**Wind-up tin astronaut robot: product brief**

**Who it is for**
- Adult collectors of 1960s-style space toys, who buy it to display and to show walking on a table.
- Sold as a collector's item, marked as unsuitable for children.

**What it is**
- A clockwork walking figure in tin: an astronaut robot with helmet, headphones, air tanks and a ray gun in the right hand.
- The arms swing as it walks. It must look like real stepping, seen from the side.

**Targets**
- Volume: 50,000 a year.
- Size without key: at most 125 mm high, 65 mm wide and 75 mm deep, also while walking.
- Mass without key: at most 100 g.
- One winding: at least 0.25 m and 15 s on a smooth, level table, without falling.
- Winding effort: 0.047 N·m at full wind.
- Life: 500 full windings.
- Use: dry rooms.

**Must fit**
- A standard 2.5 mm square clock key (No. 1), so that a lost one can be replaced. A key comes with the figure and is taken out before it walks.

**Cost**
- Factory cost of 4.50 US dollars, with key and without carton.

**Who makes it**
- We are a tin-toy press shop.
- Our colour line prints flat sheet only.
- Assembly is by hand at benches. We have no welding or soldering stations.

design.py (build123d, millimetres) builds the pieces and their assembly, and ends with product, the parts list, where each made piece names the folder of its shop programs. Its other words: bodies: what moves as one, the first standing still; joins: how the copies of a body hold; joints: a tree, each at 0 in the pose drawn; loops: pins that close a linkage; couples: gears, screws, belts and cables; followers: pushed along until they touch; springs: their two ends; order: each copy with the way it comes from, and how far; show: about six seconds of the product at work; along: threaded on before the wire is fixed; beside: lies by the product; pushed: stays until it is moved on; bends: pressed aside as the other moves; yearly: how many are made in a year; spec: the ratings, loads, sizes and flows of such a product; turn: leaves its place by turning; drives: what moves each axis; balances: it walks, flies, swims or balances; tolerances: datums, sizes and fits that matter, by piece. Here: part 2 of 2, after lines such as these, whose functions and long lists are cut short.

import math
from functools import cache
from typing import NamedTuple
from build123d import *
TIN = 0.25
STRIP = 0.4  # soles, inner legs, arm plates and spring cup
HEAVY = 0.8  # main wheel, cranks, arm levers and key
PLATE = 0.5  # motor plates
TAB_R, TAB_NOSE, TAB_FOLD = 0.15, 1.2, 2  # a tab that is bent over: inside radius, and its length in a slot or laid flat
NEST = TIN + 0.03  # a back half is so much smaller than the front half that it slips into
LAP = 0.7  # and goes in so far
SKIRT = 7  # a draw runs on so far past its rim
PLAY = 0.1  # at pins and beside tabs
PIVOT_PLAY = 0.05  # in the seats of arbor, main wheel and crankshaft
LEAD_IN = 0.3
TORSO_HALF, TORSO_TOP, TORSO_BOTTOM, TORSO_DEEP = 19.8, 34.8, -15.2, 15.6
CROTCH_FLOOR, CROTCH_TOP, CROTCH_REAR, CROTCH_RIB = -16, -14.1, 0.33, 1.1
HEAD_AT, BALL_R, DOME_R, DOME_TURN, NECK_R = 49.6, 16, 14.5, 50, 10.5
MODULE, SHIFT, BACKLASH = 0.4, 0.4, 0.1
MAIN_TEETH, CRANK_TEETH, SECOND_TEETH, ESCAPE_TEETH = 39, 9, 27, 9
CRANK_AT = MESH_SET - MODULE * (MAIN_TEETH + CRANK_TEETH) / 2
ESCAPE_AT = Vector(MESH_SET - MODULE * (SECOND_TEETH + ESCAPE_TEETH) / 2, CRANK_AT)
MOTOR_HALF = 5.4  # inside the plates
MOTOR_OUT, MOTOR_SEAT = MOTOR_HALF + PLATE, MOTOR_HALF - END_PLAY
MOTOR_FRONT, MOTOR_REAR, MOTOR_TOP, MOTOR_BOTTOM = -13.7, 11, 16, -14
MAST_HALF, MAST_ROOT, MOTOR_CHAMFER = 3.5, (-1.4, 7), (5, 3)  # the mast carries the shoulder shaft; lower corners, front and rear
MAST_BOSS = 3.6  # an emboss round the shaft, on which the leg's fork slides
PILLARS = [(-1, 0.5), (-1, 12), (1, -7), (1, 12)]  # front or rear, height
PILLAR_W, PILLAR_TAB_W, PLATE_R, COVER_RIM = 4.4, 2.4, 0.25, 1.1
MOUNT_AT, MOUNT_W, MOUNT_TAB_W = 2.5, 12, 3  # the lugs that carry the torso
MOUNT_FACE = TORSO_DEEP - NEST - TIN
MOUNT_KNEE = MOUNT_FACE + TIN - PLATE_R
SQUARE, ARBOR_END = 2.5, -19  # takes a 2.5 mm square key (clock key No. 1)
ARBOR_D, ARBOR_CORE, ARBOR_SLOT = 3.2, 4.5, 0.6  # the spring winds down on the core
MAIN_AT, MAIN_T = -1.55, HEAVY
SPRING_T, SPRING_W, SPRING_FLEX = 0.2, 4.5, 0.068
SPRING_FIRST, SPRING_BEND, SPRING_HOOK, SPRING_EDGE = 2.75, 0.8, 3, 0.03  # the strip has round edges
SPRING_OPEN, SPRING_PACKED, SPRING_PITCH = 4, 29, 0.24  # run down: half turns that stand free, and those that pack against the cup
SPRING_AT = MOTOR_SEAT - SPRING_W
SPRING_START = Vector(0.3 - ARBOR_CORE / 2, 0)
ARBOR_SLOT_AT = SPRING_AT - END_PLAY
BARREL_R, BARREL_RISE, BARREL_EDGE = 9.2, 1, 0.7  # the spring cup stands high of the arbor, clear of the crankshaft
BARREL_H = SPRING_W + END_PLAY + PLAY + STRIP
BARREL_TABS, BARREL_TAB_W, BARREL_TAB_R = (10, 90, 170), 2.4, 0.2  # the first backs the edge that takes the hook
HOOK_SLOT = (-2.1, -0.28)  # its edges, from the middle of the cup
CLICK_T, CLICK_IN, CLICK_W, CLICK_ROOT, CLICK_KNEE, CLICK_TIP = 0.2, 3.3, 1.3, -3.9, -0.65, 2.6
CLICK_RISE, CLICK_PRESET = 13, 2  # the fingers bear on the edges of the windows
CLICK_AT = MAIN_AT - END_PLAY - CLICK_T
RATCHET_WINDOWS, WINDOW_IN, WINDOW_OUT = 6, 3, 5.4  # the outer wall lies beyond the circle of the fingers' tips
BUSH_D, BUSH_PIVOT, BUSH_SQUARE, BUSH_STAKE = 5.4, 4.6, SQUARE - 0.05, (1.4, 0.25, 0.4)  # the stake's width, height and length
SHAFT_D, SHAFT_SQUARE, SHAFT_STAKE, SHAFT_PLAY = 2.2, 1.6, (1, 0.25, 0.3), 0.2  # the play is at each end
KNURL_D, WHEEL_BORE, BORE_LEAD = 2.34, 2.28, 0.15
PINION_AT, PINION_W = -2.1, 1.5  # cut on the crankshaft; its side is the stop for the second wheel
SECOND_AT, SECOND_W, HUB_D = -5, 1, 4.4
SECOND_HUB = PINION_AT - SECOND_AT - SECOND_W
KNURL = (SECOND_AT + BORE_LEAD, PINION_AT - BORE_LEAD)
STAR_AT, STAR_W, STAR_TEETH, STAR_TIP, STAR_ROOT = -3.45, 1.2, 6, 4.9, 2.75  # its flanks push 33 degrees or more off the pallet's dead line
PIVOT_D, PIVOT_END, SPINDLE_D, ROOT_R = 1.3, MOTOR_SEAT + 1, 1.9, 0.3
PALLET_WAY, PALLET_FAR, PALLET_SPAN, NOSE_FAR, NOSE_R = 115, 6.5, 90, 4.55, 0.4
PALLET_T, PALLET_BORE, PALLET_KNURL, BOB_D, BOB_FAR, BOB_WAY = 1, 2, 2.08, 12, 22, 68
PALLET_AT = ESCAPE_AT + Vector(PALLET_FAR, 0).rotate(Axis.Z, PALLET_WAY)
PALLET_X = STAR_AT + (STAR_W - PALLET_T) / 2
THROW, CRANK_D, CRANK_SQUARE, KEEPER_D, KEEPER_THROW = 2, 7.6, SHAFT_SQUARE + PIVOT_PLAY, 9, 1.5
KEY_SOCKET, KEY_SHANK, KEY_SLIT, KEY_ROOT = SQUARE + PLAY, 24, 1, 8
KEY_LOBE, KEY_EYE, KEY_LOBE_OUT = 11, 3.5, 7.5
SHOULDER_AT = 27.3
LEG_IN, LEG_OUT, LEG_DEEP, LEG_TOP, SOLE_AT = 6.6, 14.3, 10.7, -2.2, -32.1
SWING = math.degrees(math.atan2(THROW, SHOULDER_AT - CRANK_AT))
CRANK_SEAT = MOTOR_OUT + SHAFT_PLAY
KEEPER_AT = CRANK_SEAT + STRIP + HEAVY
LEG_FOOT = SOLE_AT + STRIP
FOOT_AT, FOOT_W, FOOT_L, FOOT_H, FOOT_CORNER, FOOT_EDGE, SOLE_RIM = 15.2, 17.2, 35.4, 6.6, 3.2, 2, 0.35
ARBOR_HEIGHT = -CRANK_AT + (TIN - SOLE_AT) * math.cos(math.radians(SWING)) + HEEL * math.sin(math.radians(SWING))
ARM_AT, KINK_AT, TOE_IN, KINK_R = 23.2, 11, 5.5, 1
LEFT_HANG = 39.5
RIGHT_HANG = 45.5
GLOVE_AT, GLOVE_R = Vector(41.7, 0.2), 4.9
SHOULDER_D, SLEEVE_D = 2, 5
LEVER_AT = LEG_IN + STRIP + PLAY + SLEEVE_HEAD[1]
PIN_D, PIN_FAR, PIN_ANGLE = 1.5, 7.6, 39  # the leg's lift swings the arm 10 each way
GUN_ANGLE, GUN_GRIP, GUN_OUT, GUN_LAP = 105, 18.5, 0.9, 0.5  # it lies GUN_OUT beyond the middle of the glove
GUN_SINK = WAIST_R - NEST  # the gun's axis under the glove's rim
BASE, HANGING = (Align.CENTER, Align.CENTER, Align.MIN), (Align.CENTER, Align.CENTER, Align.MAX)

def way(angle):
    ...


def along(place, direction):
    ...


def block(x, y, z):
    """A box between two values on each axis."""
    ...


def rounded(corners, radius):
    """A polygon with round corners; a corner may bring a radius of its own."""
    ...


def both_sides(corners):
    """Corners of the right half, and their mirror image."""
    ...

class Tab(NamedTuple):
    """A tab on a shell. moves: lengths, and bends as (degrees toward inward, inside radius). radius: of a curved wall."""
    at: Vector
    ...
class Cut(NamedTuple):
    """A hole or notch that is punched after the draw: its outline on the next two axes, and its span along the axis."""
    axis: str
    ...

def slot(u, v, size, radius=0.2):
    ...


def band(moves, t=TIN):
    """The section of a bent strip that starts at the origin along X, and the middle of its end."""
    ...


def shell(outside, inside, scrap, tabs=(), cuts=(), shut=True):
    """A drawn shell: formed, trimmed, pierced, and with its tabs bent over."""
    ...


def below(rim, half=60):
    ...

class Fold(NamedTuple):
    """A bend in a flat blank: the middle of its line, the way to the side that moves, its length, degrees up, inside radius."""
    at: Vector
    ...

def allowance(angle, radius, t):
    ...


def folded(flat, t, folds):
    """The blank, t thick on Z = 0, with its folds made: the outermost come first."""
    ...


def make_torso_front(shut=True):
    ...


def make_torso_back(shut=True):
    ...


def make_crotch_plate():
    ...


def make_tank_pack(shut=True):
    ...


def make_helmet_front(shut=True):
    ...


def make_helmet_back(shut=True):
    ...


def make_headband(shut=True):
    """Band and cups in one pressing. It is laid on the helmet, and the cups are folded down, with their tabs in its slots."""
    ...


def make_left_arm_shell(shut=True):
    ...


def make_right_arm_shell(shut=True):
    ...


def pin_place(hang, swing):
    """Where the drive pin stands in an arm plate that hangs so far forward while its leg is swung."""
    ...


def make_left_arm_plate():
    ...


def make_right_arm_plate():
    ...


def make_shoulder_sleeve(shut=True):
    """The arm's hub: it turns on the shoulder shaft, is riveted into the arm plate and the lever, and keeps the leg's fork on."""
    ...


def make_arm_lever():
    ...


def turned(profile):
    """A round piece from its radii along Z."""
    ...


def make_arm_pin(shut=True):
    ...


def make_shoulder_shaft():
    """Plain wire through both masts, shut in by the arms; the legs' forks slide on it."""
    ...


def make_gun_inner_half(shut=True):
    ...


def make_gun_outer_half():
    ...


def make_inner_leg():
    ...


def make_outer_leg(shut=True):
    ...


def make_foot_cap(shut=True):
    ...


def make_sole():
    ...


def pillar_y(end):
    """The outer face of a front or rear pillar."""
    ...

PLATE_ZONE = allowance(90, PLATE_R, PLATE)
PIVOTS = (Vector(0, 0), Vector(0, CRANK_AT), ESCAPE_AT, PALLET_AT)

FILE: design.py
BOSS_H = LEG_IN - PLAY - MOTOR_OUT


def motor_plate_outline(front, rear, arbor_hole):
    """Body, mast for the shoulder shaft, lug for the torso, and the pivot holes."""
    mast, (chin, heel) = SHOULDER_AT + MAST_HALF, MOTOR_CHAMFER
    body = ((front, MOTOR_TOP), (front, MOTOR_BOTTOM + chin, 2), (front + chin, MOTOR_BOTTOM, 2),
            (rear - heel, MOTOR_BOTTOM, 2), (rear, MOTOR_BOTTOM + heel), (rear, MOTOR_TOP))
    with BuildSketch() as flat:
        add(rounded((*body, (MAST_ROOT[1], MOTOR_TOP + 2), (MAST_HALF, mast, 2), (-MAST_HALF, mast, 2), (MAST_ROOT[0], MOTOR_TOP)), 1))
        add(slot(MOUNT_FACE - 4, MOUNT_AT, (8, MOUNT_W), 0.5))
        add(slot(MOUNT_KNEE + PLATE_ZONE + 1.8 - 3, MOUNT_AT, (6, MOUNT_TAB_W), 1))
        for at, d in zip((*PIVOTS, (0, SHOULDER_AT)), (arbor_hole, SHAFT_D + PIVOT_PLAY, PIVOT_D + PLAY, PIVOT_D + PLAY, SHOULDER_D + PLAY)):
            with Locations(at):
                Circle(d / 2, mode=Mode.SUBTRACT)
    return flat.face()


def with_boss(plate, side):
    """The mast is embossed outward round the shoulder shaft: up (1) or down (-1)."""
    face = Plane((0, SHOULDER_AT, PLATE * (side > 0)), z_dir=(0, 0, side))
    with BuildPart() as part:
        add(plate)
        for level, mode in ((0, Mode.ADD), (-PLATE, Mode.SUBTRACT)):
            with Locations(face.offset(level)):
                Cone(MAST_BOSS / 2 + BOSS_H, MAST_BOSS / 2, BOSS_H, align=BASE, mode=mode)
        with Locations(face):
            Cylinder((SHOULDER_D + PLAY) / 2, 4 * BOSS_H, mode=Mode.SUBTRACT)
    return part.part


def mount_fold(angle):
    return Fold(Vector(MOUNT_KNEE + PLATE_ZONE / 2, MOUNT_AT), 0, MOUNT_TAB_W + 1, angle, PLATE_R)


def motor_frame_flat(shut=True):
    """The left plate: four pillars fold across to the cover, and three slots take the tabs of the spring cup."""
    setback, folds = PLATE + PLATE_R, []
    with BuildSketch() as flat:
        add(motor_plate_outline(MOTOR_FRONT + setback + 0.3, MOTOR_REAR - setback - 0.3, ARBOR_D + PIVOT_PLAY))
        for end, z in PILLARS:
            root = abs(pillar_y(end)) - setback
            shoulder = root + PLATE_ZONE + 2 * MOTOR_HALF - PLATE_R
            knee = shoulder + PLATE - PLATE_R
            add(slot(end * (root - 2 + shoulder) / 2, z, (shoulder - root + 2, PILLAR_W), 0.25))
            add(slot(end * (knee + PLATE_ZONE + 1.4 - 2), z, (4, PILLAR_TAB_W), 0.8))
            if shut:
                folds.append(Fold(Vector(end * (knee + PLATE_ZONE / 2), z), 90 - end * 90, PILLAR_TAB_W + 1, -90, PLATE_R))
            folds.append(Fold(Vector(end * (root + PLATE_ZONE / 2), z), 90 - end * 90, PILLAR_W + 0.4, -90, PLATE_R))
        for angle in BARREL_TABS:
            with Locations(Pos(0, BARREL_RISE) * Rot(0, 0, angle)):
                add(slot(BARREL_R - 0.15, 0, (STRIP + 0.3, BARREL_TAB_W + PLAY), 0.13), mode=Mode.SUBTRACT)
    return flat.face(), PLATE, folds + [mount_fold(90)] * shut


def make_motor_frame(shut=True):
    return with_boss(folded(*motor_frame_flat(shut)), 1)


def motor_cover_flat(shut=True):
    with BuildSketch() as flat:
        add(motor_plate_outline(MOTOR_FRONT - COVER_RIM, MOTOR_REAR + COVER_RIM, BUSH_PIVOT + PLAY))
        for end, z in PILLARS:
            add(slot(pillar_y(end) - end * 0.35, z, (PLATE + PLATE_R + 0.05, PILLAR_TAB_W + PLAY), 0.13), mode=Mode.SUBTRACT)
    return flat.face(), PLATE, [mount_fold(-90)] * shut


def make_motor_cover(shut=True):
    return with_boss(folded(*motor_cover_flat(shut)), -1)


@cache
def gear(teeth, shift, backlash=0.0):
    """Involute teeth of 20 degrees; one is centred on X."""
    pressure, pitch = math.radians(20), MODULE * teeth / 2
    base, root, tip = pitch * math.cos(pressure), pitch + MODULE * (shift - 1.25), pitch + MODULE * (shift + 1)
    involute = lambda r: math.tan(a := math.acos(min(base / r, 1))) - a
    half = lambda r: math.degrees((MODULE * (math.pi / 2 + 2 * shift * math.tan(pressure)) - backlash) / (2 * pitch) + involute(pitch) - involute(r))
    start = max(base, root)
    radii, step = (start, start + 0.4 * (tip - start), tip), 360 / teeth
    foot = [(start, root)] * (start > root)
    tooth = [Edge.make_three_point_arc(*(way(side * half(r)) * r for r in radii)) for side in (-1, 1)]
    tooth += [Edge.make_line(*(way(side * half(start)) * r for r in ends)) for side in (-1, 1) for ends in foot]
    tooth.append(Edge.make_three_point_arc(*(way(side * half(tip)) * tip for side in (-1, 0, 1))))
    tooth.append(Edge.make_three_point_arc(*(way(a) * root for a in (half(start), step / 2, step - half(start)))))
    with BuildSketch() as outline:
        add(Face(Wire([edge.rotate(Axis.Z, k * step) for k in range(teeth) for edge in tooth])))
    return outline.face()


def arbor_profile():
    r, core, low = ARBOR_D / 2, ARBOR_CORE / 2, MAIN_AT + MAIN_T
    return ((r - 0.5, ARBOR_END), (r, ARBOR_END + 0.5), (r, low), (core, low), (core, MOTOR_SEAT - LEAD_IN), (core - LEAD_IN, MOTOR_SEAT),
            (r, MOTOR_SEAT), (r, PIVOT_END - LEAD_IN), (r - LEAD_IN, PIVOT_END))


def squared(across, z):
    """What is pressed away to leave a square between two heights."""
    return block((-5, 5), (-5, 5), z).cut(block((-across / 2, across / 2), (-across / 2, across / 2), z))


def staked(shaft, across, size, at):
    """A small lug is chiselled up from two faces of a square, behind what sits on it up to that height."""
    width, height, length = size
    face = Plane((0, 0, at), x_dir=(1, 0, 0), z_dir=(0, 0, at))
    with BuildPart() as part:
        add(shaft)
        with Locations(face):
            Box(width, across + 2 * height, length, align=BASE)
            with Locations([(0, s * across / 2, length) for s in (1, -1)]):
                Box(width, 2 * height, length, align=BASE, mode=Mode.SUBTRACT)
    return part.part


def make_winding_arbor(shut=True):
    """Its core is slotted for the spring and backs the main wheel; the square is staked behind the bush."""
    with BuildPart() as part:
        add(turned(arbor_profile()))
        add(squared(SQUARE, (ARBOR_END, CLICK_AT + CLICK_T)), mode=Mode.SUBTRACT)
        with Locations((0, 0, ARBOR_SLOT_AT)):
            Box(ARBOR_CORE + 1, ARBOR_SLOT, 10, align=BASE, mode=Mode.SUBTRACT)
    return staked(part.part, SQUARE, BUSH_STAKE, -PIVOT_END) if shut else part.part


@cache
def barrel_form(wall):
    with BuildPart() as form:
        with Locations((0, 0, -SKIRT - wall)):
            Cylinder(BARREL_R - wall, SKIRT + BARREL_H, align=BASE, rotation=(0, 0, 90))
        fillet(form.faces().sort_by(Axis.Z)[-1].edges(), BARREL_EDGE - wall)
    return form.part


def barrel_tabs():
    radius, moves = BARREL_R - STRIP / 2, (PLATE - BARREL_TAB_R, (-90, BARREL_TAB_R), TAB_FOLD)
    return [Tab(way(180 - a) * radius, -way(180 - a), BARREL_TAB_W, moves, radius, t=STRIP) for a in BARREL_TABS]


def barrel_hole():
    with BuildSketch() as hole:
        with Locations((0, -BARREL_RISE)):
            Circle(ARBOR_CORE / 2 + 0.25)
    return Cut("Z", hole.face(), (BARREL_H - 1, BARREL_H + 1))


def hook_slot():
    """The spring goes out through it, and hooks round the wall."""
    return Cut("X", slot(sum(HOOK_SLOT) / 2, 0, (HOOK_SLOT[1] - HOOK_SLOT[0], 2 * BARREL_H + 2)), (-BARREL_R - 1, BARREL_EDGE + 0.1 - BARREL_R))


def make_spring_cup(shut=True):
    """A fixed barrel: its floor keeps the coils off the wheels, and its wall anchors the spring."""
    return shell(barrel_form(0), barrel_form(STRIP), below(0), barrel_tabs(), [barrel_hole(), hook_slot()], shut)


SPRING_LAST = BARREL_R - STRIP - SPRING_T / 2 - 0.06


def spring_moves():
    """A tail in the arbor's slot, half turns that grow clockwise and drift up to the middle of the cup, and a hook round its wall."""
    reach, first = SPRING_FIRST - SPRING_BEND, SPRING_FIRST + SPRING_T / 2
    past = round(math.degrees(math.asin((SPRING_BEND + SPRING_T / 2) / reach)))
    tail = round(reach * math.cos(math.radians(past)) - SPRING_START.X, 2)
    pack = [SPRING_LAST - k * SPRING_PITCH / 2 for k in range(SPRING_PACKED, -1, -1)]
    radii = [first + (pack[0] - first) * k / SPRING_OPEN for k in range(SPRING_OPEN)] + pack
    heights = [BARREL_RISE * min(k / SPRING_OPEN, 1) - (-1) ** k * r for k, r in enumerate(radii)]
    coils = [(-180, (abs(b - a) - SPRING_T) / 2) for a, b in zip(heights, heights[1:])]
    return (tail, (-90 - past, SPRING_BEND), (past - 90, SPRING_FIRST), *coils, (-90, SPRING_LAST - SPRING_T / 2), (180, SPRING_BEND), SPRING_HOOK)


def make_mainspring():
    with BuildPart() as part:
        with BuildSketch():
            with Locations(SPRING_START):
                add(band(spring_moves(), SPRING_T)[0])
        extrude(amount=SPRING_W)
        fillet([e for e in part.edges() if e.length > 2 * SPRING_T and abs(e.center().Z - SPRING_W / 2) > 1], SPRING_EDGE)
    return part.part


def ratchet_windows():
    window = slot(CLICK_TIP / 2, (WINDOW_IN + WINDOW_OUT) / 2, (CLICK_TIP, WINDOW_OUT - WINDOW_IN), 0.25)
    return [window.rotate(Axis.Z, k * 360 / RATCHET_WINDOWS) for k in range(RATCHET_WINDOWS)]


def main_wheel_flat(toothed=True):
    with BuildSketch() as flat:
        if toothed:
            add(gear(MAIN_TEETH, -SHIFT, BACKLASH))
        else:
            Circle(MODULE * (MAIN_TEETH / 2 + 1 - SHIFT))
        Circle((ARBOR_D + PIVOT_PLAY) / 2, mode=Mode.SUBTRACT)
        add(ratchet_windows(), mode=Mode.SUBTRACT)
    return flat.face()


def make_main_wheel():
    with BuildPart() as part:
        extrude(main_wheel_flat(), amount=MAIN_T, dir=(0, 0, 1))
    return part.part


def click_spring_flat():
    """Two fingers whose tips stand in the main wheel's windows: they push it, and ride over it in winding."""
    out, hub = CLICK_IN + CLICK_W, CLICK_IN - 0.6
    half = ((CLICK_ROOT - CLICK_W, out, 1.8), (CLICK_TIP, out), (CLICK_TIP, CLICK_IN), (CLICK_ROOT, CLICK_IN), (CLICK_ROOT, hub), (-CLICK_ROOT + CLICK_W, hub, 3))
    with BuildSketch() as flat:
        add(rounded((*half, *((-c[0], -c[1], *c[2:]) for c in half)), 0.25))
        RectangleRounded(SQUARE + PLAY, SQUARE + PLAY, 0.12, mode=Mode.SUBTRACT)
    knee = Vector(CLICK_KNEE, CLICK_IN + CLICK_W / 2)
    return flat.face(), CLICK_T, [Fold(knee.rotate(Axis.Z, a), a, CLICK_W + 0.4, CLICK_RISE, 1) for a in (0, 180)]


def make_click_spring():
    return folded(*click_spring_flat())


def make_arbor_bush():
    """Pressed on the square: it keeps click and wheel together, and runs in the cover."""
    length = CLICK_AT + MOTOR_SEAT
    with BuildPart() as part:
        with BuildSketch():
            Circle(BUSH_D / 2)
        extrude(amount=length, taper=1)
        Cylinder(BUSH_PIVOT / 2, PIVOT_END - MOTOR_SEAT, align=HANGING)
        Box(BUSH_SQUARE, BUSH_SQUARE, 3 * length, mode=Mode.SUBTRACT)
    return part.part


def crankshaft_profile(pinion=True):
    """As headed, with the blank of the pinion."""
    r, knurl, tip = SHAFT_D / 2, KNURL_D / 2, MODULE * (CRANK_TEETH / 2 + 1 + SHIFT)
    end = KEEPER_AT + STRIP + 2 * SHAFT_STAKE[2] + 0.1
    seat = ((r, SECOND_AT), (knurl, KNURL[0]), (knurl, PINION_AT))
    blank = ((tip, PINION_AT), (tip, PINION_AT + PINION_W), (r, PINION_AT + PINION_W)) if pinion else ((r, PINION_AT),)
    return ((r - LEAD_IN, -end), (r, LEAD_IN - end), *seat, *blank, (r, end - LEAD_IN), (r - LEAD_IN, end))


def make_crankshaft(shut=True):
    """One with its pinion, and knurled for the second wheel. Its square ends set the cranks half a turn apart, each between two
    keepers against a shoulder. The four lugs take 0.6 kN to stake, half of what the square bears."""
    profile = crankshaft_profile(pinion=False)
    end = profile[-1][1]
    with BuildPart() as part:
        add(turned(profile))
        with BuildSketch(Plane.XY.offset(PINION_AT)):
            add(gear(CRANK_TEETH, SHIFT))
        extrude(amount=PINION_W, dir=(0, 0, 1))
        add([squared(SHAFT_SQUARE, z) for z in ((-end, -CRANK_SEAT), (CRANK_SEAT, end))], mode=Mode.SUBTRACT)
    shaft = part.part
    for side in (1, -1) * shut:
        shaft = staked(shaft, SHAFT_SQUARE, SHAFT_STAKE, side * (KEEPER_AT + STRIP))
    return shaft


def hub_root(part, z, d):
    """The round edge at which a hub stands on a face."""
    return min(part.edges().filter_by(GeomType.CIRCLE), key=lambda e: abs(e.arc_center.Z - z) + abs(e.radius - d / 2))


def make_second_wheel():
    """Pressed on the knurl until its hub meets the pinion."""
    with BuildPart() as part:
        extrude(gear(SECOND_TEETH, -SHIFT, BACKLASH), amount=SECOND_W, dir=(0, 0, 1))
        with BuildSketch(Plane.XY.offset(SECOND_W)):
            Circle(HUB_D / 2)
        extrude(amount=SECOND_HUB, taper=1)
        fillet(hub_root(part, SECOND_W, HUB_D), ROOT_R)
        Cylinder(WHEEL_BORE / 2, 20, mode=Mode.SUBTRACT)
        chamfer(hub_root(part, SECOND_W + SECOND_HUB, WHEEL_BORE), BORE_LEAD)
    return part.part


def crank_flat(d, throw):
    with BuildSketch() as flat:
        with Locations((throw, 0)):
            Circle(d / 2)
        RectangleRounded(CRANK_SQUARE, CRANK_SQUARE, 0.2, mode=Mode.SUBTRACT)
    return flat.face()


def make_crank():
    """An eccentric that turns in the leg's eye."""
    with BuildPart() as part:
        extrude(crank_flat(CRANK_D, THROW), amount=HEAVY, dir=(0, 0, 1))
    return part.part


def make_crank_keeper():
    """A cheek on each side of the eccentric keeps the leg on it; the inner ones also take the shaft's thrust."""
    with BuildPart() as part:
        extrude(crank_flat(KEEPER_D, KEEPER_THROW), amount=STRIP, dir=(0, 0, 1))
    return part.part


def star():
    """The escape teeth, set so that both noses of the pallet stand half way up a flank."""
    step = 360 / STAR_TEETH
    first = PALLET_WAY - PALLET_SPAN / 2 + step / 4
    corners = [way(first + k * step / 2) * (STAR_ROOT if k % 2 else STAR_TIP) for k in range(2 * STAR_TEETH)]
    return rounded(tuple((c.X, c.Y) for c in corners), 0.25)


def make_escape_wheel():
    """Star wheel, pinion, spindle and pivots in one moulding."""
    with BuildPart() as part:
        with BuildSketch(Plane.XY.offset(STAR_AT)):
            add(star())
        extrude(amount=STAR_W)
        with BuildSketch(Plane.XY.offset(-MOTOR_SEAT)):
            add(gear(ESCAPE_TEETH, SHIFT))
        extrude(amount=MOTOR_SEAT + STAR_AT, dir=(0, 0, 1))
        with BuildSketch(Plane.XY.offset(STAR_AT + STAR_W)):
            Circle(SPINDLE_D / 2 + 0.15)
        extrude(amount=MOTOR_SEAT - STAR_AT - STAR_W, taper=1)
        fillet(hub_root(part, STAR_AT + STAR_W, SPINDLE_D), ROOT_R)
        Cylinder(PIVOT_D / 2, 2 * PIVOT_END)
    return part.part

def pallet_outline(bore=PALLET_BORE):
    """An anchor with two noses; its bob keeps the pace under that at which the figure rocks from side to side."""
    wheel = ESCAPE_AT - PALLET_AT
    at = lambda angle, far: tuple(wheel + way(PALLET_WAY + angle) * far)[:2]
    half = PALLET_SPAN / 2
    with BuildSketch() as flat:
        for s in (1, -1):
            add(rounded((at(0, STAR_TIP + 0.4), (*at(s * (half - 11), STAR_TIP + 1.2), 0.4), at(s * (half - 4), NOSE_FAR), at(s * (half + 4), NOSE_FAR),
                         (*at(s * half, STAR_TIP + 2.5), 0.8), at(0, PALLET_FAR + 1.5)), 0))
            with Locations(at(s * half, NOSE_FAR)):
                Circle(NOSE_R)
        with Locations(way(BOB_WAY) * BOB_FAR / 2):
            Rectangle(BOB_FAR, 3.2, rotation=BOB_WAY)
        with Locations(way(BOB_WAY) * BOB_FAR):
            Circle(BOB_D / 2)
        with Locations(way(PALLET_WAY) * 0.5):
            Circle(2.1)
        Circle(bore / 2, mode=Mode.SUBTRACT)
    return flat.face()


def make_pallet():
    with BuildPart() as part:
        extrude(pallet_outline(), amount=PALLET_T, dir=(0, 0, 1))
    return part.part


def pallet_staff_profile():
    pivot, r, seat, end, collar = PIVOT_D / 2, SPINDLE_D / 2, MOTOR_SEAT, PIVOT_END, PALLET_X + PALLET_T
    return ((pivot - 0.15, -end), (pivot, 0.15 - end), (pivot, -seat), (r, -seat), (r, PALLET_X - 0.3), (PALLET_KNURL / 2, PALLET_X), (PALLET_KNURL / 2, collar),
            (1.4, collar), (1.4, collar + 0.6), (r, collar + 0.6), (r, seat), (pivot, seat), (pivot, end - 0.15), (pivot - 0.15, end))


def make_pallet_staff():
    return turned(pallet_staff_profile())


def winding_key_flat():
    """A strip folded to a square socket; at the far end its edges turn outward instead, as the two lobes of the bow."""
    r, end = HEAVY / 2, KEY_SHANK + KEY_SLIT + KEY_ROOT
    zone, wall = allowance(90, r, HEAVY), KEY_SOCKET - 2 * r
    knee = 1.5 * wall + zone  # where the upper bends begin
    lid, lobe = knee + zone + (wall - PLAY) / 2, knee + zone + KEY_LOBE_OUT - KEY_SOCKET / 2 - HEAVY - r
    side = ((lid, 0), (lid, KEY_SHANK), (knee - r, KEY_SHANK), (knee - r, KEY_SHANK + KEY_SLIT), (lobe, KEY_SHANK + KEY_SLIT, 0), (lobe, end, 0))
    with BuildSketch() as flat:
        add(rounded(both_sides(side), r))
        with Locations((lobe, end - KEY_ROOT + KEY_LOBE / 2), (-lobe, end - KEY_ROOT + KEY_LOBE / 2)):
            Circle(KEY_LOBE / 2)
            Circle(KEY_EYE / 2, mode=Mode.SUBTRACT)
    folds = []
    for s in (1, -1):
        folds += [Fold(Vector(s * (knee + zone / 2), KEY_SHANK / 2), 90 - s * 90, KEY_SHANK + 0.4, 90, r),
                  Fold(Vector(s * (knee + zone / 2), end - KEY_ROOT + KEY_LOBE / 2), 90 - s * 90, KEY_LOBE + 0.4, -90, r),
                  Fold(Vector(s * (wall + zone) / 2, end / 2), 90 - s * 90, end + 0.4, 90, r)]
    return flat.face(), HEAVY, folds


def make_winding_key():
    return folded(*winding_key_flat())


# ---------------------------------------------------------------- Places

BODY = Pos(0, 0, ARBOR_HEIGHT)
FRONT = BODY * Plane.XZ.location
BACK = BODY * Rot(0, 0, 180) * Plane.XZ.location
MOTOR = BODY * Plane.YZ.location
HEAD = BODY * Pos(0, -LAP, HEAD_AT)
SHOULDER = BODY * Pos(0, 0, SHOULDER_AT)


def outward(side):
    """Z points out of the robot's left (1) or right (-1) side, and Y up."""
    return Rot(0, 0, 90 - 90 * side) * Plane.YZ.location


def crank_place(side):
    """In the middle of the crankshaft, with X toward the crank pin."""
    return BODY * Pos(0, 0, CRANK_AT) * outward(side) * Rot(0, 0, 180)


def leg_place(side):
    """At the crank pin, with X outward: the left leg is swung forward and the right one back."""
    return BODY * Pos(0, -side * THROW, CRANK_AT) * Rot(-side * SWING, 0, 0) * Rot(0, 0, 90 - 90 * side)


def arm_place(side):
    """On the outer face of the arm plate, at the shoulder."""
    hang = LEFT_HANG if side > 0 else RIGHT_HANG
    return BODY * Pos(side * ARM_AT, 0, SHOULDER_AT) * outward(side) * Rot(0, 0, -90 - side * hang)


TOED = Pos(KINK_AT, 0, 0) * Rot(0, TOE_IN, 0) * Pos(-KINK_AT, 0, 0)
GUN = arm_place(-1) * TOED * Pos(GLOVE_AT.X, -GLOVE_AT.Y, -GUN_SINK) * Rot(0, 0, GUN_ANGLE) * Pos(-GUN_GRIP, -GUN_OUT, 0)
SIDES = (1, -1)
PINS = [arm_place(1) * Pos(pin_place(LEFT_HANG, SWING)), arm_place(-1) * Pos(pin_place(RIGHT_HANG, -SWING).X, -pin_place(RIGHT_HANG, -SWING).Y)]
LEVERS = [SHOULDER * outward(s) * Pos(0, 0, LEVER_AT) * Rot(0, 0, -90 - s * PIN_ANGLE - SWING) for s in SIDES]
UNDER = Pos(0, 0, -STRIP)
KEY_LIES = Pos(18, 38, KEY_SOCKET + 2 * HEAVY) * Rot(0, 0, 90) * Rot(0, 180, 0)

if __name__ == "__main__":
    inner_leg, outer_leg, sole, foot_cap, lever = make_inner_leg(), make_outer_leg(), make_sole(), make_foot_cap(), make_arm_lever()
    crank, keeper, sleeve, arm_pin = make_crank(), make_crank_keeper(), make_shoulder_sleeve(), make_arm_pin()
    assembly = Compound(children=[
        FRONT * make_torso_front(),  # Torso front-1
        BACK * make_torso_back(),  # Torso back-1
        BACK * Pos(0, 0, TORSO_DEEP - NEST) * make_tank_pack(),  # Tank pack-1
        BODY * Pos(0, 0, CROTCH_FLOOR) * make_crotch_plate(),  # Crotch plate-1
        HEAD * Plane.XZ.location * make_helmet_front(),  # Helmet front-1
        HEAD * Rot(0, 0, 180) * Plane.XZ.location * make_helmet_back(),  # Helmet back-1
        HEAD * make_headband(),  # Headband-1
        MOTOR * Pos(0, 0, MOTOR_HALF) * make_motor_frame(),  # Motor frame-1
        MOTOR * Pos(0, 0, -MOTOR_OUT) * make_motor_cover(),  # Motor cover-1
        MOTOR * make_winding_arbor(),  # Winding arbor-1
        MOTOR * Pos(0, BARREL_RISE, MOTOR_HALF) * Rot(0, 180, 0) * make_spring_cup(),  # Spring cup-1
        MOTOR * Pos(0, 0, SPRING_AT) * make_mainspring(),  # Mainspring-1
        MOTOR * Pos(0, 0, MAIN_AT) * make_main_wheel(),  # Main wheel-1
        MOTOR * Pos(0, 0, CLICK_AT) * make_click_spring(),  # Click spring-1
        MOTOR * Pos(0, 0, -MOTOR_SEAT) * make_arbor_bush(),  # Arbor bush-1
        MOTOR * Pos(0, CRANK_AT, 0) * make_crankshaft(),  # Crankshaft-1
        MOTOR * Pos(0, CRANK_AT, SECOND_AT) * make_second_wheel(),  # Second wheel-1
        *[crank_place(s) * Pos(0, 0, CRANK_SEAT + STRIP) * crank for s in SIDES],  # Crank
        *[crank_place(s) * Pos(0, 0, at) * keeper for at in (KEEPER_AT, CRANK_SEAT) for s in SIDES],  # Crank keeper
        MOTOR * Pos(ESCAPE_AT) * make_escape_wheel(),  # Escape wheel-1
        MOTOR * Pos(PALLET_AT) * Pos(0, 0, PALLET_X) * make_pallet(),  # Pallet-1
        MOTOR * Pos(PALLET_AT) * make_pallet_staff(),  # Pallet staff-1
        *[leg_place(s) * Pos(LEG_IN, 0, 0) * Plane.YZ.location * inner_leg for s in SIDES],  # Inner leg
        *[leg_place(s) * Pos(LEG_OUT - TIN, 0, 0) * Plane.YZ.location * outer_leg for s in SIDES],  # Outer leg
        *[leg_place(s) * Pos(FOOT_AT, 0, SOLE_AT) * sole for s in SIDES],  # Sole
        *[leg_place(s) * Pos(FOOT_AT, 0, LEG_FOOT) * foot_cap for s in SIDES],  # Foot cap
        MOTOR * Pos(0, SHOULDER_AT, 0) * make_shoulder_shaft(),  # Shoulder shaft-1
        *[arm_place(s) * UNDER * sleeve for s in SIDES],  # Shoulder sleeve
        *[place * UNDER * arm_pin for place in PINS],  # Arm pin
        *[place * lever for place in LEVERS],  # Arm lever
        arm_place(1) * UNDER * make_left_arm_plate(),  # Left arm plate-1
        arm_place(-1) * UNDER * make_right_arm_plate(),  # Right arm plate-1
        arm_place(1) * TOED * make_left_arm_shell(),  # Left arm shell-1
        arm_place(-1) * TOED * make_right_arm_shell(),  # Right arm shell-1
        GUN * Rot(180, 0, 0) * make_gun_inner_half(),  # Gun inner half-1
        GUN * make_gun_outer_half(),  # Gun outer half-1
        KEY_LIES * make_winding_key(),  # Winding key-1
    ])

YELLOW, RED, BLUE, SILVER, BARE = "#e0a818 paint", "#b81f2a paint", "#16307e paint", "#a9adb0 paint", "zinc steel"
WIRE = "cold-heading steel C10C"


def piece(name, material, finish, **more):
    return {name: {"folder": name.lower().replace(" ", "_"), "material": material, "finish": finish, **more}}


def spot(place):
    return [round(v, 3) for v in place.position]


def hinge(name, on, moves, place, **more):
    return {"name": name, "type": "hinge", "on": on, "moves": moves, "at": spot(place), "axis": [1, 0, 0], **more}


def put(*copies, toward, travel=30):
    """The copies come in from that side."""
    return {"put": list(copies), "from": [round(v, 4) for v in toward], "travel": travel}


X, Y, Z = Vector(1, 0, 0), Vector(0, 1, 0), Vector(0, 0, 1)
NAMES = {1: "left", -1: "right"}
COPY = {1: 1, -1: 2}


def leg_steps(side):
    n, up = COPY[side], along(leg_place(side), Z)
    return [{"group": f"{NAMES[side]} shank", "steps": [{"put": [f"Inner leg-{n}"]}, put(f"Outer leg-{n}", toward=X * side, travel=12)]},
            {"group": f"{NAMES[side]} leg", "steps": [{"put": [f"Sole-{n}"]}, put(f"Foot cap-{n}", toward=up, travel=10),
                                                      put(f"@{NAMES[side]} shank", toward=up, travel=12)]},
            put(f"Crank keeper-{n + 2}", toward=X * side, travel=15), put(f"Crank-{n}", toward=X * side, travel=15),
            put(f"@{NAMES[side]} leg", toward=X * side), put(f"Crank keeper-{n}", toward=X * side, travel=15)]


def arm_steps(side):
    """Each arm is riveted and tabbed shut on the bench, and pushed on the shaft before the torso goes round the motor."""
    n, name, out = COPY[side], NAMES[side], along(arm_place(side) * TOED, Z)
    gun = [{"group": "gun", "steps": [{"put": ["Gun outer half-1"]}, put("Gun inner half-1", toward=-out, travel=6)]}, put("@gun", toward=out, travel=10)]
    steps = [{"put": [f"{name.title()} arm plate-1"]}, put(f"Shoulder sleeve-{n}", f"Arm pin-{n}", toward=-X * side, travel=5),
             put(f"Arm lever-{n}", toward=-X * side, travel=6), *gun * (side < 0), put(f"{name.title()} arm shell-1", toward=out, travel=10)]
    return [{"group": f"{name} arm", "steps": steps}, put(f"@{name} arm", toward=X * side)]


product = {
    "name": "Wind-up tin astronaut robot, walking toy",
    "yearly": 50000,
    "pieces": {
        **piece("Torso front", "steel DC01", YELLOW, set=True),
        **piece("Torso back", "steel DC01", YELLOW, set=True),
        **piece("Tank pack", "steel DC01", BLUE, set=True),
        **piece("Crotch plate", "steel DC01", YELLOW),
        **piece("Helmet front", "steel DC01", SILVER, set=True),
        **piece("Helmet back", "steel DC01", SILVER, set=True),
        **piece("Headband", "steel DC01", RED, set=True),
        **piece("Motor frame", "steel DC01", BARE, set=True),
        **piece("Motor cover", "steel DC01", BARE, set=True),
        **piece("Winding arbor", WIRE, BARE, set=True),
        **piece("Spring cup", "steel DC01", BARE, set=True),
        **piece("Mainspring", "spring steel", "blackened steel", flexible=True),
        **piece("Main wheel", "brass C260", "brass"),
        **piece("Click spring", "spring steel", "blackened steel", flexible=True),
        **piece("Arbor bush", "acetal (POM)", "white plastic"),
        **piece("Crankshaft", WIRE, "steel", set=True),
        **piece("Second wheel", "acetal (POM)", "white plastic"),
        **piece("Crank", "brass C260", "brass"),
        **piece("Crank keeper", "galvanised steel DX51D", BARE),
        **piece("Escape wheel", "PA6", "#e8e0c8 plastic"),
        **piece("Pallet", "galvanised steel DX51D", BARE),
        **piece("Pallet staff", WIRE, "steel"),
        **piece("Inner leg", "steel DC01", YELLOW),
        **piece("Outer leg", "steel DC01", YELLOW, set=True),
        **piece("Sole", "steel DC01", YELLOW),
        **piece("Foot cap", "steel DC01", RED, set=True),
        **piece("Shoulder shaft", WIRE, "steel"),
        **piece("Shoulder sleeve", "brass C260", "brass", set=True),
        **piece("Arm pin", WIRE, BARE, set=True),
        **piece("Arm lever", "galvanised steel DX51D", BARE),
        **piece("Left arm plate", "steel DC01", YELLOW),
        **piece("Right arm plate", "steel DC01", YELLOW),
        **piece("Left arm shell", "steel DC01", YELLOW, set=True),
        **piece("Right arm shell", "steel DC01", YELLOW, set=True),
        **piece("Gun inner half", "steel DC01", BLUE, set=True),
        **piece("Gun outer half", "steel DC01", BLUE),
        **piece("Winding key", "steel DC01", BARE),
    },
    "bodies": {
        "torso": ["Torso front-1"],
        "main wheel": ["Main wheel-1"],
        "arbor": ["Winding arbor-1", "Click spring-1", "Arbor bush-1"],
        "crankshaft": ["Crankshaft-1", "Second wheel-1", "Crank-1", "Crank-2", *(f"Crank keeper-{n}" for n in (1, 2, 3, 4))],
        "escape wheel": ["Escape wheel-1"],
        "pallet": ["Pallet-1", "Pallet staff-1"],
        **{f"{NAMES[s]} leg": [f"{name}-{COPY[s]}" for name in ("Inner leg", "Outer leg", "Sole", "Foot cap")] for s in SIDES},
        "left arm": ["Left arm plate-1", "Left arm shell-1", "Shoulder sleeve-1", "Arm pin-1", "Arm lever-1"],
        "right arm": ["Right arm plate-1", "Right arm shell-1", "Shoulder sleeve-2", "Arm pin-2", "Arm lever-2", "Gun inner half-1", "Gun outer half-1"],
    },
    "joins": [
        *([tabbed, slotted, "stake"] for tabbed, slotted in [
            ("Torso front-1", "Torso back-1"),
            ("Helmet front-1", "Torso front-1"), ("Helmet back-1", "Torso back-1"), ("Helmet front-1", "Helmet back-1"),
            ("Spring cup-1", "Motor frame-1"), ("Motor frame-1", "Motor cover-1"), ("Motor frame-1", "Torso back-1"), ("Motor cover-1", "Torso back-1"),
            *((f"{a}-{n}", f"{b}-{n}") for n in (1, 2) for a, b in (("Outer leg", "Inner leg"), ("Outer leg", "Sole"), ("Foot cap", "Sole"))),
            *((f"{side} arm shell-1", f"{side} arm plate-1") for side in ("Left", "Right")),
            ("Headband-1", "Helmet front-1"), ("Headband-1", "Helmet back-1"), ("Gun inner half-1", "Gun outer half-1")]),
        *([*pair, "crimp"] for pair in [("Tank pack-1", "Torso back-1"), ("Torso front-1", "Crotch plate-1"),
                                        ("Torso back-1", "Crotch plate-1"), ("Right arm plate-1", "Gun inner half-1")]),
        *([f"{rivet}-{COPY[s]}", f"{NAMES[s].title()} arm plate-1", "stake"] for s in SIDES for rivet in ("Shoulder sleeve", "Arm pin")),
        *([f"Shoulder sleeve-{n}", f"Arm lever-{n}", "stake"] for n in (1, 2)),
        *(["Crankshaft-1", f"Crank keeper-{n}", "stake"] for n in (1, 2)),
        ["Second wheel-1", "Crankshaft-1", "press"],
        ["Arbor bush-1", "Winding arbor-1", "press"],  # and staked behind
        ["Pallet-1", "Pallet staff-1", "press"],
    ],
    "joints": [
        hinge("run", "torso", "main wheel", BODY, lifted=True),
        hinge("winding", "main wheel", "arbor", BODY, holds_by=["Click spring-1", "Main wheel-1"]),  # one way, until the spring is tight
        hinge("crank", "torso", "crankshaft", BODY * Pos(0, 0, CRANK_AT)),
        hinge("escape", "torso", "escape wheel", MOTOR * Pos(ESCAPE_AT)),
        hinge("pallet", "torso", "pallet", MOTOR * Pos(PALLET_AT)),
        *(hinge(f"{NAMES[s]} hip", "crankshaft", f"{NAMES[s]} leg", leg_place(s) * Pos(LEG_IN, 0, 0)) for s in SIDES),
        *(hinge(f"{NAMES[s]} shoulder", "torso", f"{NAMES[s]} arm", arm_place(s)) for s in SIDES),
    ],
    "loops": [
        *({"type": "slot", "between": [f"{NAMES[s]} leg", "torso"], "at": spot(SHOULDER * Pos(s * LEG_IN, 0, 0)), "axis": [1, 0, 0],
           "along": list(along(leg_place(s), Z))} for s in SIDES),
        *({"type": "slot", "between": [f"{NAMES[s]} leg", f"{NAMES[s]} arm"], "at": [s * LEG_IN, *spot(pin)[1:]], "axis": [1, 0, 0],
           "along": [0, *list(pin.position - SHOULDER.position)[1:]]} for s, pin in zip(SIDES, PINS)),
    ],
    "couples": [
        {"follows": "crank", "drive": "run", "ratio": -MAIN_TEETH / CRANK_TEETH, "between": ["Crankshaft-1", "Main wheel-1"]},
        {"follows": "escape", "drive": "crank", "ratio": -SECOND_TEETH / ESCAPE_TEETH, "between": ["Escape wheel-1", "Second wheel-1"]},
    ],
    "followers": [{"joint": "pallet", "between": ["Pallet-1", "Escape wheel-1"], "pushed": True}],
    "bends": [["Click spring-1", "Main wheel-1"]],
    "springs": [{"copy": "Mainspring-1", "from": ["torso", spot(MOTOR * Pos(BARREL_R - STRIP, BARREL_RISE, SPRING_AT + SPRING_W / 2))],
                 "to": ["arbor", spot(MOTOR * Pos(SPRING_START) * Pos(0, 0, SPRING_AT + SPRING_W / 2))]}],
    "drives": [{"joint": "run", "by": ["Mainspring-1", "Main wheel-1"], "rated": 0.03, "peak": 0.042, "speed": 90}],
    "balances": True,  # it walks, and stands on either foot by its prongs
    "beside": ["Winding key-1"],
    "order": [
        {"put": ["Motor frame-1"]},
        # A spring winder coils the strip down in its drum and pushes it into the cup, with the hook in the slot
        {"group": "barrel", "steps": [{"put": ["Spring cup-1"]}, put("Mainspring-1", toward=X, travel=10)]},
        # The cup goes on open side up, so that the spring's tail is seen as it drops into the arbor's slot
        {"group": "arbor", "steps": [{"put": ["Winding arbor-1"]},
                                     *(put(copy, toward=-X, travel=22) for copy in ("Main wheel-1", "Click spring-1", "Arbor bush-1")),
                                     put("@barrel", toward=X, travel=10)]},
        put("@arbor", toward=-X),
        put("Escape wheel-1", toward=-X),
        {"group": "pallet", "steps": [{"put": ["Pallet staff-1"]}, put("Pallet-1", toward=-X, travel=8)]},
        put("@pallet", toward=-X),
        {"group": "crankshaft", "steps": [{"put": ["Crankshaft-1"]}, put("Second wheel-1", toward=-X, travel=11)]},
        put("@crankshaft", toward=-X),
        put("Motor cover-1", toward=-X),
        put("Shoulder shaft-1", toward=-X, travel=35),
        *leg_steps(1), *leg_steps(-1),
        *arm_steps(1), *arm_steps(-1),
        {"group": "back", "steps": [{"put": ["Torso back-1"]}, put("Helmet back-1", toward=Z, travel=6)]},
        put("@back", toward=Y),
        # The motor's tabs are bent on the back; the tanks cover them, and their own tabs are folded from the open front
        put("Tank pack-1", toward=Y, travel=8),
        {"group": "front", "steps": [{"put": ["Torso front-1"]}, put("Helmet front-1", toward=Z, travel=6)]},
        # The front comes down behind the gun, leaning forward, and swings shut about the hips
        {"put": ["@front"], "turn": {"at": spot(BODY * Pos(0, 0, TORSO_BOTTOM - 3)), "axis": [1, 0, 0], "angle": 12}, "path": [[0, -6.5, 7], [0, -20, 70]]},
        put("Crotch plate-1", toward=-Z, travel=8),
        put("Headband-1", toward=Z, travel=20),
        put("Winding key-1", toward=Z, travel=10),
    ],
    "show": [{"move": {"winding": 420}, "seconds": 1.5}, {"move": {"run": -5 * 360 * CRANK_TEETH / MAIN_TEETH}, "seconds": 4.5, "steady": True}],
    # The four pivot holes of a plate are pierced at one stroke
    "tolerances": {name: {"general": "ISO 2768-mK", "features": [{"at": [at.X, at.Y, PLATE / 2], "position": 0.07} for at in PIVOTS]}
                   for name in ("Motor frame", "Motor cover")},
    "spec": {"size": [60, 65, 110], "grams": 72, "use": "toy", "loads": [{"joint": "winding", "newton_metres": 0.047}]},
}
